**Product**
A heavy-lift hexacopter drone for crews who carry tools, line, sensors or supplies to places that a vehicle can't reach. We sell it through dealers to small contractors and rescue teams, who carry it in a van and repair it themselves.

**What it must do**
- Carry 30 kg, bolted underneath with four M6 screws. The load may be 350 mm wide and 400 mm high.
- Hover with that load for 18 minutes, drawing 8.4 kW at most.
- Come down under power at full load after one motor fails.
- Show its outline to the crew at dusk.

**Size and mass**
- In flight, at most 3.5 m across everything that turns.
- Packed, at most 1,300 mm across and 1,000 mm high, standing on its own feet.
- At most 40 kg with batteries and without load, so that two people can lift it.

**Handling**
- One person packs and readies it by hand, without tools. Nothing comes off the aircraft.
- Batteries are changed without tools.
- It stands on a 15° slope in any direction.

**Environment**
- Outdoors, −20 to 50 °C, with rain showers.

**Must fit**
- The 14-cell packs that our customers already charge: 51.8 V, 28 Ah, 98 × 264 × 160 mm, 7 kg each. The number of packs is open.

**Volume and supply**
- 150 aircraft a year.
- Our shop has mills, lathes, routers, printers and a welding bay. Suppliers cast, forge, mould plastics and rubber, form and cut sheet, extrude, spin, sinter and bend tube. None of them lays up laminates.

---

**What the load asks of the rotors**

I budget 34 kg for the aircraft with batteries, so it takes off at 64 kg. Each rotor then lifts 64 / 6 = 10.7 kgf, or 105 N. For gusts and control I want about twice that: 22 kgf (216 N) a rotor, 132 kgf in all.

Power sets the disc. With a 970 mm disc (0.739 m²) the ideal hover power is 105 N × √(105 / (2 × 1.225 × 0.739)) = 0.80 kW a rotor, 4.8 kW in all. The 8.4 kW limit therefore needs 57% from battery to air, which is reasonable. At the 40 kg lifting limit the draw would be 8.4 × (70/64)^1.5 = 9.6 kW, so the power target holds the mass down, not the lifting target.

Eighteen minutes at 8.4 kW takes 2.52 kWh. One pack holds 1.45 kWh, so there are two in parallel, with 2.90 kWh.

**Choosing the layout**

The rotors stand 1,025 mm from the centre and from each other, which leaves 55 mm between discs.

| Choice | Taken | Rejected, and why |
|---|---|---|
| Disc | 970 mm | 800 mm: hover power rises by 970/800 to 10.2 kW. 1,150 mm: 3 × 1,150 + 110 = 3,560 mm across |
| Fold | Arms hang down | Sideways by 90°: 2 × √(474² + 551²) + 104 = 1,558 mm across. Upward: load, pack, half the hull and arm stack to over 1,200 mm |
| Hull | Two plates with blocks between | One 4.56 mm plate: 191 N·m on a 54 mm strip gives about 1,000 MPa |
| Drive | Direct | 5:1 gears: the motor runs at about 15,500 rpm, with six gearboxes to seal |

Hanging arms suit this aircraft because the load already asks for tall legs. The pods reach about 650 mm below the tube axis. With that axis 765 mm up they clear the floor by about 115 mm.

**An arm that thrust holds shut**

The arms are 40 × 37 mm carbon tube. At full thrust the moment where the inner tube leaves its block is 216 N × 0.855 m = 185 N·m. On a section modulus of 1,683 mm³ that is 110 MPa, modest for such tube.

Each hinge is two sleeves that meet face to face, 474 mm from the centre. The pivot lies 26 mm under the tube axis, so thrust presses the faces together. The moment there is 216 × 0.558 = 121 N·m. Over 48 mm it pulls 2.5 kN on a 6 mm shoulder bolt, or 44 MPa in double shear. Each bolt alone holds its arm, so I buy it in class 12.9 with zinc flake, because electroplating could embrittle it.

Besides its preload, the latch carries only the arm's weight and landing shocks. A lever with 76 mm between pivots pushes a 64 mm link past dead centre by about 5° and lands on the outer lug. A nut on the link sets the preload.

**Motor and propeller**

| | Needed | Given |
|---|---|---|
| Hover torque | 1.4 kW × 0.85 / 226 rad/s = 5.3 N·m | 6 N·m rated |
| Full-thrust torque | 5.3 × 22/10.7 = 10.9 N·m | 11.4 N·m peak |
| One motor out, four carrying | 5.3 × 1.5 = 8.0 N·m | above rated, under peak: a descent only |

The 226 rad/s (2,160 rpm) is an estimate. At 100 rpm per volt the motor gives 0.095 N·m per amp, so the 120 A controller covers the peak. Torque goes from the magnet ring through the bell into the hub. The shaft and its two 6001 bearings carry thrust and bending only.

Both blades fold toward the hinge and lie along the arm. At full thrust each pulls about 0.12 kg × 0.21 m × (325 rad/s)² = 2.7 kN. The neck is therefore as thick as the 11 mm root and runs on from it without a step. The chords rise toward the widest part, so that spin takes some of the thrust's bending off the neck.

**Hanging 30 kg under the hull**

The load bolts to the battery tray. Leg clamps carry the tray on the four legs, and the legs hang from sockets under the floor plate. Load and packs put 44 × 9.81 / 4 = 108 N on each clamp in hover and about twice that at full thrust. The legs splay by 20°, which leaves about 390 mm between them just under the tray.

**Materials and processes at 150 a year**

| Pieces | Material | Process and what it asks |
|---|---|---|
| Hull plates, ribs, controller floors, battery tray | 6061, 2.28 and 3.04 mm | Laser; flat shapes, ribs located by tabs |
| Root blocks, hinge sleeves, pod mounts | 6061 | Sawn from extrusions, then machined; both sleeves share one section |
| Motor base and bell | 6061 | Turned; paired seats cut in one chucking |
| Levers; hubs and hub plates | 7075 | Milled; plates by laser |
| Link, trunnion, pins, shaft, small sleeves | Stainless 303 | Turned from bar |
| Controller housings | 6061 | Milled, hollowed from below |
| Rotor ring | Mild steel | Turned, to carry flux |
| Upper and lower shell | ASA, 1.3 mm | Vacuum formed with 4° draft, routed |
| Canopy, lamp lens | ASA, PC | Injection moulded, for wells and spigots |
| Blades, 900 of each hand | PA6-GF30 | Injection moulded; thick places cored |
| Battery box, control tray | 5052, 1.52 mm | Laser; the box is bent on the brake and its sides welded to the hood |
| Leg sockets, clamps, tees | 6061 | Turned or milled; bored for 25 mm tube |
| Buffers, inlet seals | EPDM | Moulded; laser cut |
| Canopy gasket, battery pads | Foam | Laser; steel-rule die |
| Distribution and lamp boards | FR4 | Etched, then fitted with small parts by reflow; arm sockets soldered by hand |

Tubes, wound stators, magnets, speed controllers, avionics, connectors, bearings and screws are bought.

**Wiring through a folding arm**

Hover takes 8,400 / 51.8 = 162 A, or 27 A an arm. Full thrust, about twice hover's, takes some 162 × 2^1.5 = 460 A for seconds, which two battery plugs of 380 A peak share. Two power wires and a signal lead run inside each tube, past the hinge and up through a window into the controller. The lamp at the arm's tip has an O-ring. A drain just above it lets water out of the hanging arm.

**Building and servicing it**

1. Fix blocks and inner tubes to the floor plate. Add the lower shell, leg sockets, distribution board, control tray, ribs and top plate.
2. Bond on the upper shell and screw down the canopy.
3. Add legs, skids and battery box.
4. Build each arm complete, then pin its hinge and set its latch.
5. Slide in the packs, plug them in and close the door with four thumb screws.

An arm comes off at its hinge once its wires are freed. The hull seam is bonded, so the distribution board is reached through a 76 × 162 mm hatch, which is awkward for customers who do their own repairs. Freeing an arm's plug that way must be tried, and hatch and canopy widened if a hand can't reach.

**Check against the brief**

Four changes named below are not yet in the model that follows: stronger blade roots and hinge dampers must come before any flight, rain guards and the cut in hover power before sale.

| Target | Verdict |
|---|---|
| 30 kg on four M6 screws | To be tested; 132 kgf of thrust is enough for 67 kg, but the clamps' grip on the legs needs a load test |
| Load 350 × 400 mm | Met: about 390 wide, 467 high |
| 18 min at 8.4 kW | Missed on paper: each kilogram over the 34 kg budget adds 0.2 kW, and the pieces add up to about 37 kg, so the draw is 8.4 × (67/64)^1.5 = 9.0 kW, and 8.4 kW then needs 61% from battery to air. Hull, arms and battery box must lose 3 kg and whatever the stronger blades, their hubs, the hinge dampers and the rain guards add, or the discs must grow, which asks for longer arms and more motor torque. Either way the hover draw must then be measured, since the 57% is assumed. The 13% of charge left at 8.4 kW is 7% at 9.0 kW, and shrinks in the cold |
| One motor out | To be tested; 67 / 4 = 16.8 kgf is under 22, but how long the motors stand 8.3 N·m must be worked out, and the buyer has yet to accept that heading control is given up |
| Outline at dusk | To be tested; each arm tip has a lamp, but it faces outward, so the far ones may need a window toward the crew |
| 3.5 m in flight | Met: 3,020 mm |
| 1,300 × 1,000 mm packed | Met: about 1,180 × 880 mm |
| 40 kg without load | To be weighed: the pieces add up to about 37 kg, over the 34 kg budget, which leaves 3 kg for whatever the four changes add |
| Packing and battery change by hand | No tools, and nothing comes off to pack: levers, folding blades, thumb screws. The hand force on a preloaded lever is still to be worked out; only friction and the motors' magnets keep the folded blades upright, which is to be tested in a van |
| 15° slope | Met: even with all mass at tube height, atan(307/765) = 22° |
| −20 to 50 °C, showers | To be tested; the belly is open round the leg sockets and the battery box at its vents, so both need rain guards first |
| Customers' 14-cell packs | Met in size: two take 196 × 264 × 160 mm of the box's 201 × 280 × 168 mm; the buyer must confirm their plugs |
| 150 a year | The processes suit it, but our machine hours are still to be added up, and a maker of circuit boards must be found |

Four weak spots remain:

- Local peaks round the blade's bore and core holes are estimated at 80 to 90 MPa. Moist PA6-GF30 can break at 85, so the root must be thickened there until it has a safe margin at 50 °C, in fatigue too; how much is to be worked out, and blade and hub get heavier. Conditioned samples must then be spun to overspeed at that heat before flight.
- The fold stop is a bare shoulder. An arm dropped from level would dent it, so arms are lowered by hand and a hinge is inspected after a fall. Crews will forget both, so each hinge needs a damper that slows the arm before it meets the stop, sized by drop tests, at some cost in mass.
- The 1.5 mm rotor ring saturates between magnets, at an estimated loss of 2% of the flux.
- Full-thrust torque has only 5% in hand, less that 2%, and hover at 67 kg (5.5 N·m) has 9%, all on an estimated speed. Both must be measured with the real propeller; a shortfall asks for a longer stator and magnets.

design.py (build123d, millimetres) builds the pieces and their assembly, and ends with product, the parts list, where each made piece names the folder of its shop programs. Its other words: bodies: what moves as one, the first standing still; joins: how the copies of a body hold; joints: a tree, each at 0 in the pose drawn; stops: copies that meet at the end of a range; loops: pins that close a linkage; cables: drawn only; order: each copy with the way it comes from, and how far; show: about six seconds of the product at work; carries: the load of its use; yearly: how many are made in a year; spec: the ratings, loads, sizes and flows of such a product; drives: what moves each axis; tools: tool points with their payload; balances: it walks, flies, swims or balances. Part 1 of 3:

FILE: design.py
"""Heavy-lift hexacopter with umbrella-folding arms, drawn folded for transport."""

import functools
import math

from build123d import *


# ---- Layout
ARMS = range(0, 360, 60)  # bearings of the six arms
AXIS_Z = 765  # inner tubes above the floor
HINGE_R = 474  # hinge faces from the centre
FOLD = 95  # the outer arms hang this far under level
ROTOR_X = 551  # rotor axis beyond the hinge face
TUBE_D, TUBE_WALL = 40, 1.5
TUBE_BORE = 40.05  # in every pinched sleeve
CABLE_BORE = 34

# ---- Screws
M3, M4, M5, M6 = 3, 4, 5, 6
PITCH = {3: 0.5, 4: 0.7, 5: 0.8, 6: 1}
CLEAR = {3: 3.4, 4: 4.5, 5: 5.5, 6: 6.6}
SLIT, SAW_D = 1.5, 50  # pinch slits and the saw that leaves their run-out
CORNER = 3.5  # milled inside corners
PROFILE_R = 0.8  # corners of extruded sections
LEAD = 0.5  # lead-in chamfers

# ---- Hull: z = 0 is the seam, level with the tubes
SKIN, DRAFT, HULL_EDGE = 1.3, 4, 5
BOND_LINE = 0.1  # in the seam
HULL_FLAT, HULL_ROOT = 177, 188  # side walls and root faces from the centre
BAND_Z, DECK_Z = 30, 65
DECK_X, DECK_Y = 85, 133
NOSE_Y, EAVE_X = 175, 188
SHOULDER = ((125, 148, 32), (159, 85, 41))  # with the deck's corner these span the corner facets
CHINE_Z, CHINE_SLOPE = -28, 20
# radius, half width, half height, fullness
ROOT_ROWS = ((168, 30, 26.5, 5), (192, 29.5, 25.5, 4.6), (216, 27.8, 24.2, 3.8), (240, 25.2, 23, 2.8), (264, 23.1, 22.2, 2.15), (288, 22.4, 22, 2))
HATCH_W, HATCH_Y = 76, (-118, 44)  # opening under the canopy
CANOPY_WALL, CANOPY_EDGE = 2, 8
CANOPY_NOSE = ((-176, 30), (-159, 107))  # y, z
CANOPY_CREST, CANOPY_TAIL, CANOPY_END = (-32, 114), (80, 65), 71.5
CANOPY_FOOT, CANOPY_TOP = 57, 39  # half widths at the deck and at the crest
CANOPY_CHEEK = ((41, -176, 30), (58, -140, 60), (37, -159, 107))
CANOPY_SCREWS = [(side * 46, y) for side in (-1, 1) for y in (-105, -45, 45)]
CANOPY_WELL, CANOPY_SEAT = 7, 2.5  # wells of the screws
RIVET_NUT_HOLE = 5
GASKET_T, GASKET_SET, GASKET_W, GASKET_Y = 3, 2, 113, (-130, 71)  # foam under the canopy: free, squeezed
BULKHEAD_Y, BULKHEAD_T = -126, 1.2  # closes the canopy's rim in front of the hatch
ACCESS_D = 10  # a driver reaches the columns through the deck
GNSS_Y, GNSS_SHELF_Z, GNSS_SEAT = -72, 93, 18

# ---- Frame inside the hull
PLATE_T, PLATE_GAP = 2.28, 44
PLATE_FLAT, PLATE_ROOT, PLATE_OPENING = 160, 174, 92
BLOCK_R, BLOCK_L, BLOCK_W, BLOCK_EAR, BLOCK_WAIST = 110, 60, 54, 15, 22.5
BLOCK_BORE, BLOCK_STOP = 40.2, 2  # bond line 0.1
BLOCK_SCREWS = [(x, y) for x in (8, 52) for y in (-22, 22)]
BLOCK_THREAD = 9.5
RIBS, RIB_R, RIB_L = (30, 150, 210, 330), 96, 60
RIB_TABS, RIB_TAB = (10, 50), 8
COLUMN = 10  # standoffs under the floor plate and under the board
COLUMN_TALL = 25
COLUMNS = [(x, y) for x in (-48, 48) for y in (-28, 28)]
BELLY_Z = -(PLATE_GAP / 2 + PLATE_T + COLUMN + SKIN)
SPOT_FACE, SPOT_D = 0.3, 8  # seats of the belly screws
INLETS, INLET_Y, INLET_W, MAIN_D = (-30, -10, 10, 30), 100, 16, 8.5  # the battery leads, 6 AWG
SEAL_T, SEAL_LAND, SEAL_HOLE = 2, 4.5, 7.7
PDB_FLAT, PDB_T, PDB_Z = 68, 2, -PLATE_GAP / 2 + COLUMN
PDB_INLET_Y, PDB_INLET_HOLE, AUX_X, AUX_Y = 20, 5.6, 9, -62  # its battery leads and its two small sockets
XT90 = (23, 21, 10.5)  # along the arm, across, high
XT90_R, XT90_NOSE = 47, 9
XT90_PITCH, XT90_BODY, XT90_HOLE = 10.9, 24.6, 3.8  # between its pins; from its pins to its mouth
DECK_T, DECK_SIZE = 1.52, (112, 124)  # control tray
TRAY_Z = PDB_Z + PDB_T + COLUMN_TALL
CONTROLLER, POWER_MODULE, RECEIVER, GNSS = (46, 68, 18), (40, 22, 11), (40, 18, 9), (46, 13)
POWER_MODULE_AT, RECEIVER_AT, TAPE = (0, -49), (0, -103), 1

# ---- Hinge: x = 0 is the face on which the sleeves meet
SLEEVE_D, KEEL_W, KEEL_Z, RIDGE_W = 45, 20, -32.5, 12
PIVOT = (-7, -26)
PIVOT_D, BUSH_D, TONGUE_W, TONGUE_R, FORK_W, FORK_DEPTH = 6, 8, 10, 6.5, 10.2, 14.5
INNER_L, INNER_STOP, INNER_LUG = 73, 17, 27
OUTER_L, OUTER_STOP, OUTER_LUG = 63, 8, 30
PINCH_Z, PINCH_STEP, PINCH_END = -27.5, 15, 6.5
LEVER_PIN, LINK_PIN, LUG_R, PIN_D = (-7, 32), (5, 32.5), 5, 5
LINK_PIN_HOLE = PIN_D - 0.03
LEVER_ARM, LINK_L = 76, 64
LEVER_W, LEVER_GAP, LEVER_TOP, LEVER_WEB = 18, 12.4, 10, 6
LEVER_HEEL, LEVER_TIP, LEVER_TAB = -11, 106, 2.5
EYE_D, EYE_W, EYE_HOLE, EYE_SLOT = 9, 5.2, 5.03, 5.5
TRUNNION_D, TRUNNION_FLAT, TRUNNION_SEAT, TRUNNION_HOLE = 10, 3.5, 10, 4  # the nut on the link bears on its flat and sets the preload
LINK_STEM, LINK_SPARE, LINK_THREAD = 3.9, 0.6, 10
PIN_PLAY = 0.04
PIN_HEAD, PIN_GROOVE, PIN_TAIL = (8, 1.5), (3.2, 0.7), 1.5
RIVET_X, RIVET_HOLE = 42, 3.3  # keeps the tube from turning

# ---- Pod: x = 0 on the rotor axis, z = 0 on the tube's
MOUNT_D, MOUNT_X, MOUNT_TOP, MOUNT_STOP = 46, (-53, 47), 22.5, 22
MOUNT_KEEL_W, MOUNT_KEEL_END, MOUNT_PINCH = 16, 29, (-44, -14, 16)
MOUNT_RIVET_X = -30
WINDOW_X, WINDOW, WINDOW_DEPTH = 32.5, (16, 20), 12
POD_SCREWS = [(x, y) for x in (-15, 15) for y in (-18.5, 18.5)]
POD_THREAD = 8.7
HOUSING_X, HOUSING_W, HOUSING_WALL = (-92, 43), 50, 2.5
HOUSING_Z = MOUNT_TOP + PLATE_T
MOTOR_Z, HOUSING_DECK, HOUSING_STEP, HOUSING_TOP = 45, 3, -55, 54
FLOOR_SCREWS, FLOOR_THREAD = [(-86.5, y) for y in (-19.5, 19.5)], 7
PHASE_X, PHASE_HOLE = -38.5, 7
SLEEVING_BORE, SLEEVING_L = 6.2, 10
ESC_X, ESC_W, ESC_TAIL_W, ESC_NECK = (-80, 4), 42, 24, -25
LAMP_D, LAMP_T, LAMP_SEAT, LAMP_PLUG_Y = 39, 1.6, 39.4, 8
DRAIN_X, DRAIN_D = 42, 2.5  # lets rain out of the hanging arm
LENS_D, LENS_H, LENS_WALL, LENS_FLANGE, LENS_TAB, LENS_EAR = 42, 17, 2, 2.5, (39, 16), 4.5
LENS_SCREWS, LENS_THREAD = [(y, 17.5) for y in (-18, 18)], 6.5
O_RING, O_SEAT, O_DEPTH, SPIGOT_D = (40, 1.5), 42.6, 2, 40.2  # squeezed by a fifth round the lens's spigot

# ---- Motor: z = 0 under its base
BASE_D, BASE_FOOT, BASE_T, BASE_H = 96, 86, 5, 35
STATOR_D, STATOR_BORE, STATOR_Z, STATOR_H, STATOR_SHOULDER = 96, 62, 11.5, 20, 66
SLOTS, POLES, END_TURN = 36, 42, 3
BASE_POCKET, BASE_SPOKE, BASE_VENTS = (17.5, 28.5), 4, 12
BEARING_ID, BEARING_OD, BEARING_W, BEARING_MID = 12, 28, 8, 17.1  # 6001
BEARING_SEAT = BEARING_OD - 0.015  # N7
BEARING_LIP, SPACER_L, SPACER_D, SPACER_BORE = 24, 10, 16, 12.2
BEARING_Z = (BASE_T, BASE_T + BEARING_W + SPACER_L)
CLIP_Z = BEARING_Z[1] + BEARING_W
CLIP_SLOT = 1.3  # DIN 472 28 x 1.2
SHAFT_HEAD, SHAFT_TOP, SHAFT_THREAD = (16, 2.5), 42.5, 10
BELL_D, RING_BORE, RING_Z, BELL_TOP = 104, 101, (9, 39), 45
MAGNET_T, MAGNET_H = 2, 21
BELL_SKIRT, BELL_WEB, BELL_POCKET, BELL_VANES, BELL_VANE, BELL_VENT = 36, 2.5, (20, 47), 8, 2.5, 8
RING_SEAT = RING_BORE - 0.06  # bonded
BELL_SEAT, BELL_EDGE, PILOT_D, PILOT_H = 43, 1.5, 16, 2

# ---- Propeller: z = 0 on the bell
BLADE_R, HUB_END, HUB_WAIST, HUB_T, HUB_PLATE_T = 37, 12, 15, 9, 3.42
HUB_BLOCK = (26, 48)
HUB_SCREWS = [(x, y) for x in (-9, 9) for y in (-12, 12)]  # four M4 on a 30 circle
HUB_HOLE_Y, HUB_HOLE_D = 20, 5
ROOT_D, ROOT_T, BLADE_SLEEVE_D, BLADE_SLEEVE_BORE, BLADE_BORE = 25, 11, 10, 6.2, 10.25
WASHER_D, WASHER_T, WAVE_GAP = 20, 1, 0.75
HUB_GAP = ROOT_T + 2 * WASHER_T + WAVE_GAP
EDGE_LAND = 0.9
CORE_D, CORE_R, CORE_PINS, CORE_STEP, CORE_ROOF = 2, 9.4, 6, 46, 2.5  # the root is cored from below
FLUTES, FLUTE_STEP, FLUTE_X, FLUTE_W, FLUTE_ROOF, FLUTE_SLOPE, FLUTE_SWEEP = 4, 6, (7, 120), 1.5, 2.5, 3.7, 2  # they start in the root and run out beyond the neck
NECK_X, WING_X = 13, 75  # between these spans the neck turns into the aerofoil
NECK_ROUND = 0.15  # of its section: 0 is a rectangle, 0.5 an ellipse
NECK_FLAT_R, NECK_RAMP_R, NECK_RAMP = 18, 48, 6  # the root's faces run on into the neck without a step, and ramp out beyond hub and plate
# The chords rise toward the widest part, so that spin takes the thrust's bending off the neck
# span, leading edge, trailing edge, pitch angle, thickness before the flats, rise of the chord
BLADE_ROWS = ((0, 12.3, -12.3, 0, 13, 0), (NECK_X, 12.9, -12.9, 0, 12.6, 0), (28, 15.5, -17.5, 4, 10.8, -0.5), (48, 19, -28, 12, 6.8, 0), (WING_X, 23, -38, 18, 5.9, 1), (110, 26.5, -44, 20, 5.6, 1.5), (150, 28, -44, 19.5, 5.4, 1),
              (195, 28, -39.5, 18, 5, 0.5), (245, 26.5, -33.5, 16, 4.6, -0.5), (295, 24, -28, 14, 4.2, -1.5), (345, 21, -23, 12.5, 3.7, -2), (390, 18, -19, 11.5, 3.2, -2.5), (422, 14.5, -15, 10.5, 2.7, -2.5), (448, 9, -10.5, 10, 2.2, -2.5))

# ---- Landing gear
LEG_D, LEG_WALL, LEG_BORE = 25, 1.5, 25.05
SKID_X, SKID_L, LEG_Y, SPLAY = 372, 600, 68, 20
BUFFER_D, BUFFER_L, BUFFER_GRIP, BUFFER_BORE, BUFFER_HOLE = 45, 50, 40, 24.6, 17
BUFFER_GROOVES = (17, 33)
SKID_Z = BUFFER_D / 2
FITTING_D = 31
TEE_L, TEE_H, TEE_FIN, TEE_FIN_H, TEE_STOP = 56, 62, 16, 56, 18
TEE_SCREWS = [(y, z) for y in (-22.5, 22.5) for z in (23, 49)]
SOCKET_D, SOCKET_WEDGE, SOCKET_L, SOCKET_BOLT, SOCKET_VENT = 46, 21, 62, 46, 14
SOCKET_BORE = 25.1
SOCKET_SCREWS = [(-17.5, 0), (17.5, 0), (0, -17.5), (0, 17.5)]
CLAMP_T, CLAMP_TAB, CLAMP_TAB_T, CLAMP_LUG = 16, (58, 18), 8, (29, 16)
CLAMP_SCREWS, CLAMP_PINCH = (-51, -38), 23.5

# ---- Battery box: z = 0 on top of the tray
BOX_Z, BOX_W, BOX_L, BOX_H = 478, 204, 280, 170
BOX_T, BOX_BEND, BOX_RELIEF, BOX_FOOT, BOX_TONGUE, BOX_GAP = 1.52, 1.52, 1, 16, 162, 0.3
VENT_W, VENT_STEP, VENT_PAIR, VENT_SINGLE, VENT_X = 14, 31.5, 52, 72, 36
VENT_Z, VENT_Y, VENT_ROWS = 15.5, -90, 5
TRAY_T, TRAY_ARM = 3.04, ((122, 37), (150, 21), (176, 14))  # x, half width
SIDE_SCREWS = [(x, y) for x in (-111, 111) for y in (-122, 0, 122)]
FRONT_SCREWS = [(x, -149) for x in (-53, 53)]
DOOR_LIP = 22
DOOR_FOOT_SCREWS = [(x, 153) for x in (-53, 53)]
DOOR_TOP_SCREWS = [(x, 129) for x in (-88, 88)]
CARGO_HOLES = [(x, y) for x in (-132, 132) for y in (-LEG_Y, LEG_Y)]
CLINCH_HOLE = 5.4
PACK, PACK_X = (98, 264, 160), 50
PLUG, PLUG_WINDOW = (38, 16, 24), (48, 28)
POLE_X, LEAD_PASS = 9, (-4, 5.5)  # plus lies on the +x side of each plug; the right pack's plus and minus lead step aside to pass each other
PAD_T, PAD, PAD_CORNER = 10, (180, 30), 4

UP, DOWN = (Align.CENTER, Align.CENTER, Align.MIN), (Align.CENTER, Align.CENTER, Align.MAX)
sin, cos, tan = (lambda a, f=f: f(math.radians(a)) for f in (math.sin, math.cos, math.tan))


def leg_x(z):
    """Where a leg's axis passes the height z."""
    return SKID_X - (z - SKID_Z) * tan(SPLAY)


FLOOR_Z = AXIS_Z - PLATE_GAP / 2 - PLATE_T
SOCKET_X, CLAMP_X = leg_x(FLOOR_Z), leg_x(BOX_Z + CLAMP_T / 2)
LEG_L = (FLOOR_Z - SKID_Z) / cos(SPLAY) - SOCKET_WEDGE - TEE_STOP
INNER_TUBE_L = HINGE_R - INNER_STOP - BLOCK_R - BLOCK_STOP
OUTER_TUBE_L = ROTOR_X + MOUNT_STOP - OUTER_STOP
CORNERS = [(sx, sy) for sx in (1, -1) for sy in (-1, 1)]


def turned(point, angle):
    return (point[0] * cos(angle) - point[1] * sin(angle), point[0] * sin(angle) + point[1] * cos(angle))


def outline(*corners):
    """A face through corners (x, y) or (x, y, radius)."""
    ends = []
    for before, corner, after in zip(corners[-1:] + corners, corners, corners[1:] + corners[:1]):
        at, radius = Vector(corner[:2]), corner[2] if len(corner) > 2 else 0
        back, on = (Vector(before[:2]) - at).normalized(), (Vector(after[:2]) - at).normalized()
        half = back.get_angle(on) / 2
        ends.append((at + back * (radius / tan(half)), at + (back + on).normalized() * (radius / sin(half) - radius), at + on * (radius / tan(half))) if radius else (at, None, at))
    edges = []
    for (start, middle, end), following in zip(ends, ends[1:] + ends[:1]):
        edges += [Edge.make_three_point_arc(start, middle, end)] if middle is not None else []
        edges += [Edge.make_line(end, following[0])] if (end - following[0]).length > 1e-6 else []
    face = Face(Wire(edges))
    return face if face.normal_at().Z > 0 else -face


def hexagon(flat, root, radius=0):
    """The hull's plan: six walls at flat from the centre, cut off at root toward each arm."""
    half = (flat - root * cos(30)) / sin(30)
    return outline(*[(*turned((root, side * half), a), radius) for a in ARMS for side in (-1, 1)])


def section(*corners):
    """A half section (radius, height) for a revolve about Z."""
    return Plane.XZ * outline(*corners)


def drill(plane, places, d, depth):
    """Bodies of holes that enter the plane at these places and run against its normal."""
    return [Solid.make_cylinder(d / 2, depth, Plane(plane.from_local_coords(at), z_dir=-plane.z_dir)) for at in places]


def tapped(plane, places, d, depth):
    """Blind threads, with the tap drill's run-on and point."""
    core, run = (d - PITCH[d]) / 2, depth + 2 * PITCH[d]
    hole = Solid.revolve(section((0, 0), (d / 2, 0), (d / 2, -depth), (core, -depth), (core, -run), (0, -run - core / tan(59))), 360, Axis.Z)
    return [plane * Pos(*at) * hole for at in places]


def pinch(places, width):
    """Holes across a slit lug, at (x, z): clear from -y to the slit, tapped beyond it."""
    return drill(Plane.XZ.offset(width / 2), places, CLEAR[M4], width / 2) + drill(Plane.XZ, places, M4, width / 2)


# ---------------------------------------------------------------- Hull
def facet(a, b, c):
    """The plane through three points, facing away from the hull's middle."""
    a, b, c = Vector(a), Vector(b), Vector(c)
    normal = (b - a).cross(c - a).normalized()
    return Plane(a, z_dir=normal * math.copysign(1, normal.dot(a)))


def pebble(planes, radius, wall):
    """The convex body behind these planes with every edge rounded, less a wall all round."""
    with BuildPart() as body:
        Box(600, 600, 600)
        for plane in planes:
            split(bisect_by=plane.offset(-radius), keep=Keep.BOTTOM)
        offset(amount=radius - wall, kind=Kind.ARC)
    return body.part


def root_section(r, half, high, full, side):
    """Half an arm root, carried on past the seam with its draft."""
    turns = [k * 180 / 200 for k in range(1, 200)]
    arch = [(math.copysign(abs(cos(t)) ** (2 / full), cos(t)), sin(t) ** (2 / full)) for t in turns]
    fine = [Vector(r, (half - tan(DRAFT / 2) * high * v) * u, side * high * v) for u, v in [(1, -k / 50) for k in range(20, -1, -1)] + arch + [(-1, -k / 50) for k in range(21)]]
    run = [0]
    for a, b in zip(fine, fine[1:]):
        run.append(run[-1] + (b - a).length)
    points = [fine[0]]
    for k in range(1, 20):
        i = next(i for i, s in enumerate(run) if s > run[-1] * k / 20)
        points.append(fine[i] + (fine[i - 1] - fine[i]) * ((run[i] - run[-1] * k / 20) / (run[i] - run[i - 1])))
    return Wire([Edge.make_spline(points + [fine[-1]], parameters=list(range(21))), Edge.make_line(fine[-1], fine[0])])


@functools.cache
def hull(side, wall=0, spare=0):
    """The upper (1) or lower (-1) half of hull and arm roots, solid, less a wall; spare lengthens the roots."""
    planes = [Plane((*turned((reach, 0), a + turn), 0), z_dir=(*turned((cos(DRAFT), 0), a + turn), side * sin(DRAFT))) for a in ARMS for turn, reach in ((0, HULL_ROOT), (30, HULL_FLAT))]
    planes.append(Plane((0, 0, -side * 20), z_dir=(0, 0, -side)))
    if side > 0:
        planes.append(Plane.XY.offset(DECK_Z))
        for s in (-1, 1):
            planes.append(facet((-DECK_X, s * DECK_Y, DECK_Z), (DECK_X, s * DECK_Y, DECK_Z), (0, s * NOSE_Y, BAND_Z)))
            planes.append(facet((s * DECK_X, -DECK_Y, DECK_Z), (s * DECK_X, DECK_Y, DECK_Z), (s * EAVE_X, 0, BAND_Z)))
        planes += [facet(*[(sx * x, sy * y, z) for x, y, z in ((DECK_X, DECK_Y, DECK_Z), *SHOULDER)]) for sx, sy in CORNERS]
    else:
        planes.append(Plane((0, 0, BELLY_Z), z_dir=(0, 0, -1)))
        planes += [Plane((*turned((HULL_FLAT - 2, 0), a + 30), CHINE_Z), z_dir=(*turned((sin(CHINE_SLOPE), 0), a + 30), -cos(CHINE_SLOPE))) for a in ARMS]
    root = Solid.make_loft([root_section(r + spare * (r == ROOT_ROWS[-1][0]), half - wall, high - wall, full, side) for r, half, high, full in ROOT_ROWS])
    with BuildPart() as body:
        add(pebble(planes, HULL_EDGE, wall))
        with PolarLocations(0, len(ARMS)):
            add(root)
    return body.part


def hatch():
    return Pos(0, sum(HATCH_Y) / 2) * RectangleRounded(HATCH_W, HATCH_Y[1] - HATCH_Y[0], 10)


def make_upper_shell():
    opening = hatch()
    with BuildPart() as shell:
        add(hull(1))
        add(hull(1, SKIN, SKIN), mode=Mode.SUBTRACT)
        split(bisect_by=Plane.XY, keep=Keep.TOP)
        extrude(Plane.XY.offset(DECK_Z) * opening, amount=-2 * SKIN, mode=Mode.SUBTRACT)
        add(drill(Plane.XY.offset(DECK_Z), CANOPY_SCREWS, RIVET_NUT_HOLE, 2 * SKIN) + drill(Plane.XY.offset(DECK_Z), COLUMNS, ACCESS_D, 2 * SKIN), mode=Mode.SUBTRACT)
    return shell.part


def socket_windows():
    """Where the leg sockets pass the belly."""
    return [Pos(sx * (SOCKET_X + 3.5), sy * LEG_Y) * SlotOverall(SOCKET_D + 9, SOCKET_D + 3) for sx, sy in CORNERS]


def inlet(land=0):
    """Where the battery leads pass the belly and the floor plate."""
    return Pos(0, INLET_Y) * SlotCenterToCenter(INLETS[-1] - INLETS[0], INLET_W + 2 * land)


def make_inlet_seal():
    plan = inlet(SEAL_LAND)
    with BuildPart() as seal:
        extrude(plan, amount=SEAL_T)
        add(drill(Plane.XY.offset(SEAL_T), [(x, INLET_Y) for x in INLETS], SEAL_HOLE, SEAL_T), mode=Mode.SUBTRACT)
    return seal.part


def make_lower_shell():
    windows, belly = [*socket_windows(), inlet()], Plane.XY.offset(BELLY_Z + 10)
    with BuildPart() as shell:
        add(hull(-1))
        add(hull(-1, SKIN, SKIN), mode=Mode.SUBTRACT)
        split(bisect_by=Plane.XY.offset(-BOND_LINE), keep=Keep.BOTTOM)
        for window in windows:
            extrude(belly * window, amount=-10, mode=Mode.SUBTRACT)
        add(drill(belly, COLUMNS, CLEAR[M3], 10), mode=Mode.SUBTRACT)
        add(drill(Plane.XY.offset(BELLY_Z + SPOT_FACE), COLUMNS, SPOT_D, SPOT_FACE), mode=Mode.SUBTRACT)
    return shell.part


def canopy_body(wall):
    across = lambda a, b: facet((-1, *a), (1, *a), (0, *b))
    planes = [across(*CANOPY_NOSE), across(CANOPY_NOSE[1], CANOPY_CREST), across(CANOPY_CREST, CANOPY_TAIL), Plane((0, 0, 10), z_dir=(0, 0, -1))]
    for s in (-1, 1):
        planes.append(facet((s * CANOPY_FOOT, 0, DECK_Z), (s * CANOPY_FOOT, 1, DECK_Z), (s * CANOPY_TOP, *CANOPY_CREST)))
        planes.append(facet(*[(s * x, y, z) for x, y, z in CANOPY_CHEEK]))
    return pebble(planes, CANOPY_EDGE, wall)


def canopy_seat():
    """All that lies under the canopy's rim: the deck with its gasket, and the nose slope with a gap that drains."""
    return outline((-NOSE_Y - 12, 0), (200, 0), (200, DECK_Z + GASKET_SET), (1 - DECK_Y, DECK_Z + GASKET_SET), (-NOSE_Y - 12, BAND_Z - 9))


def make_canopy_gasket():
    opening, top = hatch(), Plane.XY.offset(GASKET_T)
    plan = outline(*[(side * GASKET_W / 2, y, r) for side, y, r in ((-1, GASKET_Y[0], 3), (1, GASKET_Y[0], 3), (1, GASKET_Y[1], 8), (-1, GASKET_Y[1], 8))])
    with BuildPart() as gasket:
        extrude(plan, amount=GASKET_T)
        extrude(opening, amount=GASKET_T, mode=Mode.SUBTRACT)
        add(drill(top, CANOPY_SCREWS, RIVET_NUT_HEAD + 0.2, GASKET_T) + drill(top, COLUMNS, ACCESS_D, GASKET_T), mode=Mode.SUBTRACT)
    return gasket.part


def make_canopy():
    outside, inside, deck = canopy_body(0), canopy_body(CANOPY_WALL), DECK_Z + RIVET_NUT_HT
    bulkhead = outline(*[(BULKHEAD_Y + side * (BULKHEAD_T / 2 + rise * tan(0.5)), DECK_Z + rise) for side, rise in ((-1, 0), (1, 0), (1, 60), (-1, 60))])
    with BuildPart() as room:
        add(inside)
        with Locations(*[(x, y, DECK_Z) for x, y in CANOPY_SCREWS]):
            Cone(CANOPY_WELL / 2 + CANOPY_WALL, CANOPY_WELL / 2 + CANOPY_WALL + 60 * tan(1), 60, align=UP, mode=Mode.SUBTRACT)
        with Locations((0, GNSS_Y, GNSS_SHELF_Z + GNSS[1] + TAPE)):
            Cone(GNSS_SEAT, GNSS_SEAT + 0.5, 20, align=UP, mode=Mode.SUBTRACT)  # ring that seats the satellite receiver
        with Locations((0, GNSS_Y, GNSS_SHELF_Z)):
            Cone(GNSS_SEAT - 1.2, GNSS_SEAT - 2.2, 40, align=UP)
        add(inside, mode=Mode.INTERSECT)
        extrude(Plane.YZ * bulkhead, amount=100, both=True, mode=Mode.SUBTRACT)
    with BuildPart() as canopy:
        add(outside)
        add(room.part, mode=Mode.SUBTRACT)
        extrude(Plane.YZ * canopy_seat(), amount=100, both=True, mode=Mode.SUBTRACT)
        split(bisect_by=Plane.XZ.offset(-CANOPY_END), keep=Keep.TOP)
        with Locations(*[(x, y, deck) for x, y in CANOPY_SCREWS]):
            Cone(RIVET_NUT_HEAD / 2 - 0.2, RIVET_NUT_HEAD / 2 - 0.1, GASKET_SET - RIVET_NUT_HT, align=UP)  # feet on the rivet nuts limit the squeeze
        with Locations(*[(x, y, deck + CANOPY_SEAT) for x, y in CANOPY_SCREWS]):
            Cone(CANOPY_WELL / 2, CANOPY_WELL / 2 + 60 * tan(1), 60, align=UP, mode=Mode.SUBTRACT)
        add(drill(Plane.XY.offset(deck + CANOPY_SEAT), CANOPY_SCREWS, CLEAR[M3], CANOPY_SEAT), mode=Mode.SUBTRACT)
    return canopy.part


# ---------------------------------------------------------------- Frame
def plate_face():
    """What both plates share: outline, holes of the root blocks, slots of the ribs."""
    plan = hexagon(PLATE_FLAT, PLATE_ROOT, 6)
    with BuildSketch() as face:
        add(plan)
        with PolarLocations(BLOCK_R, len(ARMS)):
            with Locations(*BLOCK_SCREWS):
                Circle(CLEAR[M4] / 2, mode=Mode.SUBTRACT)
            with Locations((BLOCK_L / 2 - 2, 0)):
                SlotOverall(40, 24, mode=Mode.SUBTRACT)
        with Locations(*[Rot(0, 0, a) * Pos(RIB_R + x, 0) for a in RIBS for x in RIB_TABS]):
            Rectangle(RIB_TAB + 0.3, PLATE_T + 0.25, mode=Mode.SUBTRACT)
    return face.sketch


def floor_face():
    shared, slot = plate_face(), inlet()
    with BuildSketch() as face:
        add(shared)
        with Locations(*[(sx * SOCKET_X, sy * LEG_Y) for sx, sy in CORNERS]), Locations(*SOCKET_SCREWS):
            Circle(CLEAR[M4] / 2, mode=Mode.SUBTRACT)
        with Locations(*COLUMNS):
            Circle(CLEAR[M3] / 2, mode=Mode.SUBTRACT)
        add(slot, mode=Mode.SUBTRACT)
        Circle(36, mode=Mode.SUBTRACT)
        with Locations((0, -122), (0, -72), (-78, 0), (78, 0)):
            Circle(20, mode=Mode.SUBTRACT)
    return face.sketch


def top_face():
    shared, opening = plate_face(), outline(*[(*turned((PLATE_OPENING / cos(30), 0), a), 25) for a in ARMS])
    with BuildSketch() as face:
        add(shared)
        add(opening, mode=Mode.SUBTRACT)
        with Locations((0, -126), (0, 126)):
            SlotOverall(50, 26, mode=Mode.SUBTRACT)
    return face.sketch


def rib_face():
    half, tabs = PLATE_GAP / 2, [(x + s * RIB_TAB / 2, s) for x in RIB_TABS for s in (-1, 1)]
    edge = [(x, half + PLATE_T * out) for x, s in tabs for out in ((0, 1) if s < 0 else (1, 0))]
    arch = [(RIB_TABS[0] + 8, -half), (RIB_TABS[0] + 8, 6 - half, 3), (RIB_TABS[1] - 6, 6 - half, 3), (RIB_TABS[1] - 6, -half)]
    lower = [(x, -z) for x, z in edge]
    shape = outline((0, -half), *lower[:4], *arch, *lower[4:], (RIB_L, -half), (RIB_L, half), *edge[::-1], (0, half))
    with BuildSketch() as face:
        add(shape)
        with Locations((RIB_L / 2, 3)), GridLocations(26, 0, 2, 1):
            RectangleRounded(19, 24, 4, mode=Mode.SUBTRACT)
    return face.sketch


def control_tray_face():
    with BuildSketch() as face:
        RectangleRounded(*DECK_SIZE, 10)
        with Locations((0, DECK_SIZE[1] / 2)):
            RectangleRounded(84, 44, 6, mode=Mode.SUBTRACT)  # the battery leads pass here
        with Locations(*COLUMNS):
            Circle(CLEAR[M3] / 2, mode=Mode.SUBTRACT)
        with Locations((-40, 0), (40, 0)):
            SlotOverall(36, 14, rotation=90, mode=Mode.SUBTRACT)
    return face.sketch


def flat(face, thickness):
    with BuildPart() as plate:
        extrude(face, amount=thickness)
    return plate.part


def make_floor_plate():
    return flat(floor_face(), PLATE_T)


def make_top_plate():
    return flat(top_face(), PLATE_T)


def make_rib():
    return flat(rib_face(), PLATE_T)


def make_control_tray():
    return flat(control_tray_face(), DECK_T)


def block_section():
    with BuildSketch() as face:
        Rectangle(BLOCK_W, PLATE_GAP)
        with Locations((-BLOCK_WAIST - 5, 0), (BLOCK_WAIST + 5, 0)):
            RectangleRounded(10, PLATE_GAP - 2 * BLOCK_EAR, 3, mode=Mode.SUBTRACT)
        fillet(face.vertices().filter_by(lambda v: abs(v.X) > BLOCK_W / 2 - 0.01), 1.5)
        Circle(TUBE_D / 2 - TUBE_WALL, mode=Mode.SUBTRACT)
    return face.sketch


def bore_lead(plane, d):
    """The lead-in of a bore that opens in this plane."""
    return Solid.make_cone(d / 2 + LEAD, d / 2 - LEAD, 2 * LEAD, Plane(plane.origin, z_dir=-plane.z_dir))


def make_root_block():
    mouth, face = Plane.YZ.offset(BLOCK_L), block_section()
    with BuildPart() as block:
        extrude(Plane.YZ * face, amount=BLOCK_L)
        add(drill(mouth, [(0, 0)], BLOCK_BORE, BLOCK_L - BLOCK_STOP) + [bore_lead(mouth, BLOCK_BORE)], mode=Mode.SUBTRACT)
        for side in (1, -1):
            add(tapped(Plane((0, 0, side * PLATE_GAP / 2), (1, 0, 0), (0, 0, side)), BLOCK_SCREWS, M4, BLOCK_THREAD), mode=Mode.SUBTRACT)
    return block.part


def tube(d, wall, length, holes=()):
    """A length of tube along X."""
    with BuildPart() as piece:
        with BuildSketch(Plane.YZ):
            Circle(d / 2)
            Circle(d / 2 - wall, mode=Mode.SUBTRACT)
        extrude(amount=length)
        for x, size, depth in holes:
            add(drill(Plane.XZ.offset(d / 2), [(x, 0)], size, depth), mode=Mode.SUBTRACT)
    return piece.part


OUTER_TUBE_RIVETS = (RIVET_X - OUTER_STOP, ROTOR_X + MOUNT_RIVET_X - OUTER_STOP)


def make_inner_tube():
    return tube(TUBE_D, TUBE_WALL, INNER_TUBE_L)


def make_outer_tube():
    return tube(TUBE_D, TUBE_WALL, OUTER_TUBE_L, [(x, RIVET_HOLE, TUBE_D / 2) for x in OUTER_TUBE_RIVETS])


# ---------------------------------------------------------------- Hinge
LAND = SLEEVE_D / 2
INNER_PINCH = [(-INNER_L + PINCH_END + k * PINCH_STEP, PINCH_Z) for k in (0, 1)]
OUTER_PINCH = [(OUTER_L - PINCH_END - k * PINCH_STEP, PINCH_Z) for k in (0, 1)]
SAW_Z = -41.5  # path of the slitting saw's arbor
INNER_SLIT, OUTER_SLIT, MOUNT_SLIT = (-INNER_L - 30, -INNER_L + INNER_LUG), (OUTER_L + 30, OUTER_L - OUTER_LUG), (MOUNT_X[0] - 30, MOUNT_KEEL_END - 10)


def slit(start, end):
    """What the saw takes on its way along the keel."""
    return Plane.XZ * Pos((start + end) / 2, SAW_Z) * SlotCenterToCenter(abs(end - start), SAW_D)


def sleeve_section():
    """The extrusion from which both halves of the hinge are cut."""
    with BuildSketch() as face:
        Circle(SLEEVE_D / 2)
        Rectangle(KEEL_W, 1.5 - KEEL_Z, align=(Align.CENTER, Align.MAX))
        Rectangle(RIDGE_W, LINK_PIN[1] + LUG_R + 1, align=(Align.CENTER, Align.MIN))
        fillet(face.vertices().filter_by(lambda v: abs(v.Y) > 1), PROFILE_R)
        Circle(CABLE_BORE / 2, mode=Mode.SUBTRACT)
    return face.sketch


def inner_sleeve_side():
    stop = lambda x: (x, PIVOT[1] + (PIVOT[0] + (x - PIVOT[0]) * cos(FOLD)) / sin(FOLD))  # the folded arm lies on this line
    top, back = LEVER_PIN[1] + LUG_R, LEVER_PIN[0] - LUG_R * tan(25)
    return outline((*stop(0), 8), (0, top, LUG_R), (back, top, LUG_R), (back - (top - LAND) / tan(50), LAND, CORNER), (-INNER_L, LAND), (-INNER_L, KEEL_Z, 1.5),
                   (INNER_LUG - INNER_L, KEEL_Z, 1.5), (INNER_LUG - INNER_L, -LAND, CORNER), (-21, -LAND, CORNER), (*stop(-FORK_DEPTH), 2))


def outer_sleeve_side():
    top, back, belly = LINK_PIN[1] + LUG_R, LINK_PIN[0] + LUG_R * tan(20), PIVOT[1] - TONGUE_R
    return outline((0, top, LUG_R), (0, PIVOT[1] + TONGUE_R), (PIVOT[0] - TONGUE_R, PIVOT[1] + TONGUE_R, TONGUE_R), (PIVOT[0] - TONGUE_R, belly, TONGUE_R), (4, belly, 3), (13, -LAND, CORNER),
                   (OUTER_L - OUTER_LUG, -LAND, CORNER), (OUTER_L - OUTER_LUG, KEEL_Z, 1.5), (OUTER_L, KEEL_Z, 1.5), (OUTER_L, LAND), (back + (top - LAND) / tan(40), LAND, CORNER), (back, top, LUG_R))


def make_inner_sleeve():
    face, side, cut, mouth = sleeve_section(), inner_sleeve_side(), slit(*INNER_SLIT), Plane((-INNER_L, 0, 0), z_dir=(-1, 0, 0))
    with BuildPart() as sleeve:
        extrude(Plane.YZ * face, amount=-INNER_L)
        extrude(Plane.XZ * side, amount=SLEEVE_D, both=True, mode=Mode.INTERSECT)
        add(drill(mouth, [(0, 0)], TUBE_BORE, INNER_L - INNER_STOP) + [bore_lead(mouth, TUBE_BORE)], mode=Mode.SUBTRACT)
        with Locations((0, 0, PIVOT[1])):
            Box(2 * FORK_DEPTH, FORK_W, 24, mode=Mode.SUBTRACT)
        add(drill(Plane.XZ.offset(KEEL_W), [PIVOT], PIVOT_D, 2 * KEEL_W) + drill(Plane.XZ.offset(KEEL_W), [LEVER_PIN], PIN_D, 2 * KEEL_W), mode=Mode.SUBTRACT)
        extrude(cut, amount=SLIT / 2, both=True, mode=Mode.SUBTRACT)
        add(pinch(INNER_PINCH, KEEL_W), mode=Mode.SUBTRACT)
    return sleeve.part


def make_outer_sleeve():
    face, side, cut, mouth = sleeve_section(), outer_sleeve_side(), slit(*OUTER_SLIT), Plane.YZ.offset(OUTER_L)
    with BuildPart() as sleeve:
        extrude(Plane.YZ * face, amount=OUTER_L)
        with Locations((0, 0, PIVOT[1])):
            Box(2 * FORK_DEPTH, TONGUE_W, 2 * TONGUE_R, align=(Align.MAX, Align.CENTER, Align.CENTER))
        extrude(Plane.XZ * side, amount=SLEEVE_D, both=True, mode=Mode.INTERSECT)
        add(drill(mouth, [(0, 0)], TUBE_BORE, OUTER_L - OUTER_STOP) + [bore_lead(mouth, TUBE_BORE)], mode=Mode.SUBTRACT)
        with Locations((0, 0, LINK_PIN[1] - LUG_R)):
            Box(OUTER_L, EYE_SLOT, 3 * LUG_R, align=UP, mode=Mode.SUBTRACT)
        add(drill(Plane.XZ.offset(KEEL_W), [PIVOT], BUSH_D, 2 * KEEL_W) + drill(Plane.XZ.offset(KEEL_W), [LINK_PIN], LINK_PIN_HOLE, 2 * KEEL_W), mode=Mode.SUBTRACT)
        extrude(cut, amount=SLIT / 2, both=True, mode=Mode.SUBTRACT)
        add(pinch(OUTER_PINCH, KEEL_W) + drill(Plane.XZ.offset(LAND), [(RIVET_X, 0)], RIVET_HOLE, LAND), mode=Mode.SUBTRACT)
    return sleeve.part


def lever_side():
    under = -0.5
    boss = lambda x, r, start: [(x - r * tan(22.5) - start - r, start, CORNER if x else 1), (x - r * tan(22.5), -r, r), (x + r * tan(22.5), -r, r), (x + r * tan(22.5) + under + r, under, CORNER)]
    return outline((LEVER_HEEL, LEVER_TOP, 1), *boss(0, LUG_R, -LEVER_HEEL - LUG_R * (1 + tan(22.5))), *boss(LEVER_ARM, TRUNNION_D / 2 + 2, under),
                   (LEVER_TIP, under, 1), (LEVER_TIP, under + LEVER_TAB, 1), (LEVER_ARM + 20, under + LEVER_TAB, 6), (LEVER_ARM + 9, LEVER_TOP - 1.5, 8))


LEVER_POCKET = (LEVER_HEEL - 10, LEVER_ARM + 8)


def lever_pocket():
    return Pos(sum(LEVER_POCKET) / 2, 0) * RectangleRounded(LEVER_POCKET[1] - LEVER_POCKET[0], LEVER_GAP, CORNER)


def make_latch_lever():
    side, pocket = lever_side(), lever_pocket()
    with BuildPart() as lever:
        extrude(Plane.XZ * side, amount=LEVER_W / 2, both=True)
        extrude(Plane.XY.offset(LEVER_WEB) * pocket, amount=-20, mode=Mode.SUBTRACT)
        add(drill(Plane.XZ.offset(LEVER_W / 2), [(0, 0)], PIN_D, LEVER_W) + drill(Plane.XZ.offset(LEVER_W / 2), [(LEVER_ARM, 0)], TRUNNION_D, LEVER_W), mode=Mode.SUBTRACT)
    return lever.part


LINK_TIP, LINK_SHOULDER = LINK_L + TRUNNION_D / 2 - 1, LINK_L - TRUNNION_FLAT - LINK_SPARE


def link_end():
    """From the thread to the tip of the stem that slides in the trunnion."""
    return [(M5 / 2, LINK_SHOULDER - (M5 - LINK_STEM) / 2), (LINK_STEM / 2, LINK_SHOULDER), (LINK_STEM / 2, LINK_TIP - 0.3), (LINK_STEM / 2 - 0.3, LINK_TIP)]


def make_latch_link():
    """The eye's middle at the origin, the shank along Z."""
    with BuildPart() as link:
        Sphere(EYE_D / 2)
        revolve(section((0, 0), (M5 / 2, 0), *link_end(), (0, LINK_TIP)), Axis.Z)
        Box(20, EYE_W, 4 * LINK_L, mode=Mode.INTERSECT)
        add(drill(Plane.XZ.offset(EYE_D), [(0, 0)], EYE_HOLE, 2 * EYE_D), mode=Mode.SUBTRACT)
    return link.part


def make_trunnion():
    with BuildPart() as pin:
        Cylinder((TRUNNION_D - PIN_PLAY) / 2, LEVER_W)
        chamfer(pin.edges().filter_by(GeomType.CIRCLE), LEAD)
        with Locations((-TRUNNION_FLAT, 0, 0)):
            Box(TRUNNION_D, TRUNNION_D, TRUNNION_SEAT, align=(Align.MAX, Align.CENTER, Align.CENTER), mode=Mode.SUBTRACT)
        add(drill(Plane.YZ.offset(TRUNNION_D), [(0, 0)], TRUNNION_HOLE, 2 * TRUNNION_D) + drill(Plane.XY.offset(LEVER_W / 2), [(0, 0)], M3, LEVER_W / 2), mode=Mode.SUBTRACT)
    return pin.part


PIN_GRIP = LEVER_W + 0.2


def make_lever_pin():
    r, groove, end = (PIN_D - PIN_PLAY) / 2, PIN_GROOVE[0] / 2, PIN_GRIP + PIN_GROOVE[1] + PIN_TAIL
    with BuildPart() as pin:
        revolve(section((0, -PIN_HEAD[1]), (PIN_HEAD[0] / 2, -PIN_HEAD[1]), (PIN_HEAD[0] / 2, 0), (r, 0), (r, PIN_GRIP), (groove, PIN_GRIP), (groove, PIN_GRIP + PIN_GROOVE[1]),
                        (r, PIN_GRIP + PIN_GROOVE[1]), (r, end - 0.4), (r - 0.4, end), (0, end)), Axis.Z)
    return pin.part


# ---------------------------------------------------------------- Pod
MOUNT_PINCH_AT = [(x, PINCH_Z) for x in MOUNT_PINCH]


def mount_section():
    with BuildSketch() as face:
        Circle(MOUNT_D / 2)
        Rectangle(MOUNT_D, MOUNT_TOP + 1, align=(Align.CENTER, Align.MIN))
        Rectangle(MOUNT_KEEL_W, 1 - KEEL_Z, align=(Align.CENTER, Align.MAX))
        fillet(face.vertices().filter_by(lambda v: abs(v.Y) > 1), PROFILE_R)
        Circle(CABLE_BORE / 2, mode=Mode.SUBTRACT)
    return face.sketch


def mount_side():
    return outline((MOUNT_X[0], KEEL_Z, 1.5), (MOUNT_KEEL_END, KEEL_Z, 1.5), (MOUNT_KEEL_END, -MOUNT_D / 2, CORNER), (MOUNT_X[1], -MOUNT_D / 2), (MOUNT_X[1], MOUNT_TOP), (MOUNT_X[0], MOUNT_TOP))


def cable_window():
    return Pos(WINDOW_X, 0) * RectangleRounded(*WINDOW, 4.5)


def make_pod_mount():
    face, side, cut, window = mount_section(), mount_side(), slit(*MOUNT_SLIT), cable_window()
    mouth, tip, top = Plane((MOUNT_X[0], 0, 0), z_dir=(-1, 0, 0)), Plane.YZ.offset(MOUNT_X[1]), Plane.XY.offset(MOUNT_TOP)
    with BuildPart() as mount:
        extrude(Plane.YZ.offset(MOUNT_X[0]) * face, amount=MOUNT_X[1] - MOUNT_X[0])
        extrude(Plane.XZ * side, amount=MOUNT_D, both=True, mode=Mode.INTERSECT)
        add(drill(mouth, [(0, 0)], TUBE_BORE, MOUNT_STOP - MOUNT_X[0]) + [bore_lead(mouth, TUBE_BORE)], mode=Mode.SUBTRACT)
        add(drill(tip, [(0, 0)], LAMP_SEAT, O_DEPTH + LAMP_T) + drill(tip, [(0, 0)], O_SEAT, O_DEPTH) + [bore_lead(tip, O_SEAT)], mode=Mode.SUBTRACT)
        add(tapped(tip, LENS_SCREWS, M3, LENS_THREAD) + tapped(top, POD_SCREWS, M4, POD_THREAD), mode=Mode.SUBTRACT)
        extrude(top * window, amount=-WINDOW_DEPTH, mode=Mode.SUBTRACT)
        extrude(cut, amount=SLIT / 2, both=True, mode=Mode.SUBTRACT)
        add(pinch(MOUNT_PINCH_AT, MOUNT_KEEL_W) + drill(Plane.XZ.offset(MOUNT_D / 2), [(MOUNT_RIVET_X, 0)], RIVET_HOLE, MOUNT_D / 2), mode=Mode.SUBTRACT)
        add(drill(Plane.XZ.offset(MOUNT_D / 2), [(DRAIN_X, 0)], DRAIN_D, MOUNT_D / 2), mode=Mode.SUBTRACT)
    return mount.part


def housing_plan():
    return Pos(sum(HOUSING_X) / 2, 0) * RectangleRounded(HOUSING_X[1] - HOUSING_X[0], HOUSING_W, 4)


def housing_room(end):
    """The pocket from the inboard wall to x = end, round the screw bosses."""
    wall, start, boss = HOUSING_W / 2 - HOUSING_WALL, HOUSING_X[0] + HOUSING_WALL, 4.5
    x, y = FLOOR_SCREWS[1]
    half = [(start, y - boss, CORNER), (x + boss, y - boss, 3), (x + boss, wall, CORNER)]
    for x, y in POD_SCREWS[1::2] * (end > 0):
        half += [(x - boss, wall, CORNER), (x - boss, y - boss, 4), (x + boss, y - boss, 4), (x + boss, wall, CORNER)]
    half.append((end, wall, CORNER))
    return outline(*[(x, -y, r) for x, y, r in half], *half[::-1])


def make_controller_housing():
    plan, room, tall = housing_plan(), housing_room(HOUSING_X[1] - HOUSING_WALL), housing_room(HOUSING_STEP - HOUSING_WALL)
    deck, under = MOTOR_Z - HOUSING_Z, Plane((0, 0, 0), (1, 0, 0), (0, 0, -1))
    with BuildPart() as housing:
        extrude(plan, amount=HOUSING_TOP - HOUSING_Z)
        with Locations((HOUSING_STEP, 0, deck)):
            Box(200, 100, 20, align=(Align.MIN, Align.CENTER, Align.MIN), mode=Mode.SUBTRACT)
        extrude(room, amount=deck - HOUSING_DECK, mode=Mode.SUBTRACT)
        extrude(tall, amount=HOUSING_TOP - HOUSING_Z - HOUSING_WALL, mode=Mode.SUBTRACT)
        add(drill(Plane.XY.offset(deck), POD_SCREWS, CLEAR[M4], deck) + drill(Plane.XY.offset(deck), [(PHASE_X, 0)], PHASE_HOLE, deck), mode=Mode.SUBTRACT)
        add(tapped(under, FLOOR_SCREWS, M3, FLOOR_THREAD), mode=Mode.SUBTRACT)
    return housing.part


def controller_floor_face():
    plan, window = housing_plan(), cable_window()
    with BuildSketch() as face:
        add(plan)
        add(window, mode=Mode.SUBTRACT)
        with Locations(*POD_SCREWS):
            Circle(CLEAR[M4] / 2, mode=Mode.SUBTRACT)
        with Locations(*FLOOR_SCREWS):
            Circle(CLEAR[M3] / 2, mode=Mode.SUBTRACT)
    return face.sketch


def make_controller_floor():
    return flat(controller_floor_face(), PLATE_T)


def lens_plan():
    """Seen from outside: x across the arm, y toward the motor."""
    with BuildSketch() as face:
        Circle(LENS_D / 2 + 1)
        for x, y in LENS_SCREWS:
            with Locations((x / 2, y / 2)):
                SlotCenterToCenter(math.hypot(x, y), 2 * LENS_EAR, rotation=math.degrees(math.atan2(y, x)))
        with Locations((0, -LENS_TAB[0] / 2)):
            RectangleRounded(LENS_TAB[1], LENS_TAB[0], 5)
        fillet(face.vertices().filter_by(lambda v: abs(math.hypot(v.X, v.Y) - LENS_D / 2 - 1) < 0.01 and abs(v.Y) > 1), 1.5)
    return face.sketch


def lens_dome(wall):
    r, h = LENS_D / 2 - wall, LENS_H - wall
    return section((0, 0), (r, 0), (r - h * tan(6), h, 5 - wall), (0, h))

def make_lamp_lens():
    plan, outside, inside, end = lens_plan(), SPIGOT_D / 2, LENS_D / 2 - LENS_WALL, 0.1 - O_DEPTH
    with BuildPart() as lens:
        extrude(plan, amount=LENS_FLANGE)
        revolve(lens_dome(0), Axis.Z)
        revolve(lens_dome(LENS_WALL), Axis.Z, mode=Mode.SUBTRACT)
        revolve(section((inside, 0), (inside + 0.1, end), (outside - 0.03, end), (outside, 0)), Axis.Z)
        add(drill(Plane.XY.offset(LENS_FLANGE), LENS_SCREWS, CLEAR[M3], LENS_FLANGE), mode=Mode.SUBTRACT)
    return lens.part


def make_lamp_board():
    with BuildPart() as board:
        Cylinder(LAMP_D / 2, LAMP_T, align=UP)
    return board.part


# ---------------------------------------------------------------- Motor
def sector(radii, angle, spoke):
    """A pocket between two radii and two spokes, from 0 to this angle."""
    wedge = outline((0, 0), (2 * radii[1], 0), turned((3 * radii[1], 0), angle / 2), turned((2 * radii[1], 0), angle))
    with BuildSketch() as face:
        Circle(radii[1])
        Circle(radii[0], mode=Mode.SUBTRACT)
        with Locations(turned((spoke / 2 / sin(angle / 2), 0), angle / 2)):
            add(wedge, mode=Mode.INTERSECT)
        fillet(face.vertices(), 4.5)
    return face.sketch


def base_outside():
    return [(BASE_FOOT / 2, 0), (BASE_D / 2, BASE_T - 1), (BASE_D / 2, BASE_T), (STATOR_SHOULDER / 2, BASE_T), (STATOR_SHOULDER / 2, STATOR_Z), (STATOR_BORE / 2 - 0.02, STATOR_Z),
            (STATOR_BORE / 2 - 0.02, BASE_H - LEAD), (STATOR_BORE / 2 - 0.02 - LEAD, BASE_H)]


BASE_VENT_AT = [turned((PHASE_X, 0), 360 * k / BASE_VENTS) for k in range(BASE_VENTS)]
BASE_VENT_D = PHASE_HOLE


def make_motor_base():
    pocket, seat = sector(BASE_POCKET, 90, BASE_SPOKE), BEARING_SEAT / 2
    with BuildPart() as base:
        revolve(section((BEARING_LIP / 2, 0), *base_outside(), (seat + LEAD, BASE_H), (seat, BASE_H - LEAD), (seat, CLIP_Z + CLIP_SLOT), (INTERNAL_CIRCLIP_GROOVE / 2, CLIP_Z + CLIP_SLOT), (INTERNAL_CIRCLIP_GROOVE / 2, CLIP_Z),
                        (seat, CLIP_Z), (seat, BASE_T), (BEARING_LIP / 2, BASE_T)), Axis.Z)
        for angle in range(0, 360, 90):
            extrude(Plane.XY.offset(BASE_T) * Rot(0, 0, angle) * pocket, amount=BASE_H, mode=Mode.SUBTRACT)
        add(drill(Plane.XY.offset(BASE_T), POD_SCREWS, CLEAR[M4], BASE_T) + drill(Plane.XY.offset(BASE_T), BASE_VENT_AT, BASE_VENT_D, BASE_T), mode=Mode.SUBTRACT)
    return base.part


def bell_pocket():
    """The room between two fan vanes."""
    return sector(BELL_POCKET, 360 / BELL_VANES, BELL_VANE)


def make_motor_bell():
    pocket, skirt, depth = bell_pocket(), RING_SEAT / 2, BELL_TOP - BELL_WEB - BELL_SKIRT
    with BuildPart() as bell:
        revolve(section((CLEAR[M5] / 2, BELL_SEAT), (BEARING_ID / 2 + 0.01, BELL_SEAT), (BEARING_ID / 2 + 0.01, CLIP_Z), (SPACER_D / 2, CLIP_Z), (SPACER_D / 2, BELL_SKIRT), (skirt - LEAD, BELL_SKIRT), (skirt, BELL_SKIRT + LEAD),
                        (skirt, RING_Z[1]), (BELL_D / 2, RING_Z[1]), (BELL_D / 2, BELL_TOP - BELL_EDGE), (BELL_D / 2 - BELL_EDGE, BELL_TOP), (PILOT_D / 2 - 0.02, BELL_TOP), (PILOT_D / 2 - 0.02, BELL_TOP + PILOT_H - LEAD),
                        (PILOT_D / 2 - 0.02 - LEAD, BELL_TOP + PILOT_H), (CLEAR[M5] / 2, BELL_TOP + PILOT_H)), Axis.Z)
        for k in range(BELL_VANES):
            extrude(Plane.XY.offset(BELL_SKIRT) * Rot(0, 0, 360 * k / BELL_VANES) * pocket, amount=depth, mode=Mode.SUBTRACT)
        with Locations((0, 0, BELL_SKIRT)), PolarLocations(BELL_POCKET[1], BELL_VANES, 180 / BELL_VANES):
            Box(14, BELL_VENT, depth, align=UP, mode=Mode.SUBTRACT)  # air outlets
        add(drill(Plane.XY.offset(BELL_TOP), HUB_SCREWS, M4, BELL_TOP - BELL_SKIRT), mode=Mode.SUBTRACT)
    return bell.part


def ring(bore, outside, length, edge=0):
    with BuildPart() as piece:
        Cylinder(outside / 2, length, align=UP)
        Hole(bore / 2)
        if edge:
            chamfer(piece.edges().filter_by(GeomType.CIRCLE), edge)
    return piece.part


def make_rotor_ring():
    return ring(RING_BORE, BELL_D, RING_Z[1] - RING_Z[0])


def make_bearing_spacer():
    return ring(SPACER_BORE, SPACER_D, SPACER_L)


def make_motor_shaft():
    r, head = BEARING_ID / 2 - 0.005, BASE_T - SHAFT_HEAD[1]
    with BuildPart() as shaft:
        revolve(section((0, head), (SHAFT_HEAD[0] / 2, head), (SHAFT_HEAD[0] / 2, BASE_T), (r, BASE_T), (r, SHAFT_TOP - LEAD), (r - LEAD, SHAFT_TOP), (0, SHAFT_TOP)), Axis.Z)
        add(tapped(Plane.XY.offset(SHAFT_TOP), [(0, 0)], M5, SHAFT_THREAD), mode=Mode.SUBTRACT)
    return shaft.part


# ---------------------------------------------------------------- Propeller
def hub_plan():
    waist, end = HUB_BLOCK[1] / 2 - 4, BLADE_R + HUB_END
    half = [(HUB_END - 1, -end, HUB_END - 0.5), (HUB_WAIST, -waist, 30), (HUB_WAIST, waist, 30), (HUB_END - 1, end, HUB_END - 0.5)]
    return outline(*half, *[(-x, -y, r) for x, y, r in half])


def hub_block():
    return RectangleRounded(*HUB_BLOCK, 1)


BLADE_PINS = [(0, BLADE_R), (0, -BLADE_R)]
HUB_HOLES = [(x, y) for x in (-6, 6) for y in (-HUB_HOLE_Y, HUB_HOLE_Y)]


def make_hub():
    plan, block, top = hub_plan(), hub_block(), Plane.XY.offset(HUB_T + HUB_GAP)
    with BuildPart() as hub:
        extrude(plan, amount=HUB_T)
        extrude(block, amount=HUB_T + HUB_GAP)
        for places, d in (([(0, 0)], PILOT_D), (HUB_SCREWS, CLEAR[M4]), (BLADE_PINS, M6), (HUB_HOLES, HUB_HOLE_D)):
            add(drill(top, places, d, HUB_T + HUB_GAP), mode=Mode.SUBTRACT)
    return hub.part


def hub_plate_face():
    plan = hub_plan()
    with BuildSketch() as face:
        add(plan)
        for places, d in (([(0, 0)], 12), (HUB_SCREWS, CLEAR[M4]), (BLADE_PINS, BLADE_SLEEVE_BORE), (HUB_HOLES, HUB_HOLE_D)):
            with Locations(*places):
                Circle(d / 2, mode=Mode.SUBTRACT)
    return face.sketch


def make_hub_plate():
    return flat(hub_plate_face(), HUB_PLATE_T)


def make_blade_sleeve():
    return ring(BLADE_SLEEVE_BORE, BLADE_SLEEVE_D, HUB_GAP)


def aerofoil(span, lead, trail, angle, thick, rise):
    """A blade's section: nearly square-edged at the neck, flat-bottomed further out."""
    wing = min(max(span - NECK_X, 0) / (WING_X - NECK_X), 1)
    steps = [(1 - cos(180 * k / 10)) / 2 for k in range(11)]
    depth = lambda s: (thick - EDGE_LAND) * ((1 - wing) * (4 * s * (1 - s)) ** (NECK_ROUND + wing) + wing * 2.9 * s ** 0.6 * (1 - s)) if 0 < s < 1 else 0
    skin = lambda share, way: [Vector(span, y := lead + (trail - lead) * s, rise + y * tan(angle) + way * (EDGE_LAND / 2 + share * depth(s))) for s in steps]
    upper, lower = skin(0.5 + 0.4 * wing, 1), skin(0.5 - 0.4 * wing, -1)
    return Wire([Edge.make_spline(upper, parameters=list(range(11))), Edge.make_line(upper[-1], lower[-1]), Edge.make_spline(lower[::-1], parameters=list(range(11))), Edge.make_line(lower[0], upper[0])])


def blade_flute():
    """It leans toward the trailing edge, and its roof slopes down from the root toward the blade's underside."""
    length, draft = FLUTE_X[1] - FLUTE_X[0], 2 * ROOT_T * tan(1)
    start = Pos(FLUTE_X[0], 0, 0) * Rot(0, 0, -FLUTE_SWEEP)
    with BuildPart() as flute:
        with BuildSketch(Plane(start * Pos(0, 0, FLUTE_ROOF) * Rot(0, FLUTE_SLOPE, 0) * Pos(length / 2, 0, 0))):
            SlotOverall(length, FLUTE_W)
        with BuildSketch(Plane(start * Pos(length / 2, 0, -ROOT_T))):
            SlotOverall(length + draft, FLUTE_W + draft)
        loft()
    return flute.part


@functools.cache
def make_blade_ccw():
    r, lean, flute = ROOT_D / 2, ROOT_T / 2 * tan(2), blade_flute()
    ramp_top = ROOT_T / 2 + (NECK_RAMP_R - NECK_FLAT_R) * tan(NECK_RAMP)
    with BuildPart() as blade:
        add(Solid.make_loft([aerofoil(*row) for row in BLADE_ROWS]))
        for side in (-1, 1):
            revolve(section((0, side * ROOT_T / 2), (NECK_FLAT_R, side * ROOT_T / 2), (NECK_RAMP_R, side * ramp_top), (0, side * ramp_top)), Axis.Z, mode=Mode.SUBTRACT)
        revolve(section((0, -ROOT_T / 2), (r - lean, -ROOT_T / 2), (r, 0), (r - lean, ROOT_T / 2), (0, ROOT_T / 2)), Axis.Z)
        Hole(BLADE_BORE / 2)
        with Locations((0, 0, CORE_ROOF)), PolarLocations(CORE_R, CORE_PINS, 180 - CORE_STEP * (CORE_PINS - 1) / 2, CORE_STEP * CORE_PINS):
            Cone(CORE_D / 2, CORE_D / 2 - ROOT_T * tan(1), ROOT_T, align=DOWN, mode=Mode.SUBTRACT)
        with GridLocations(0, FLUTE_STEP, 1, FLUTES):
            add(flute, mode=Mode.SUBTRACT)
    return blade.part


def make_blade_cw():
    other = make_blade_ccw()
    with BuildPart() as blade:
        add(other)
        mirror(about=Plane.XZ, mode=Mode.REPLACE)
    return blade.part
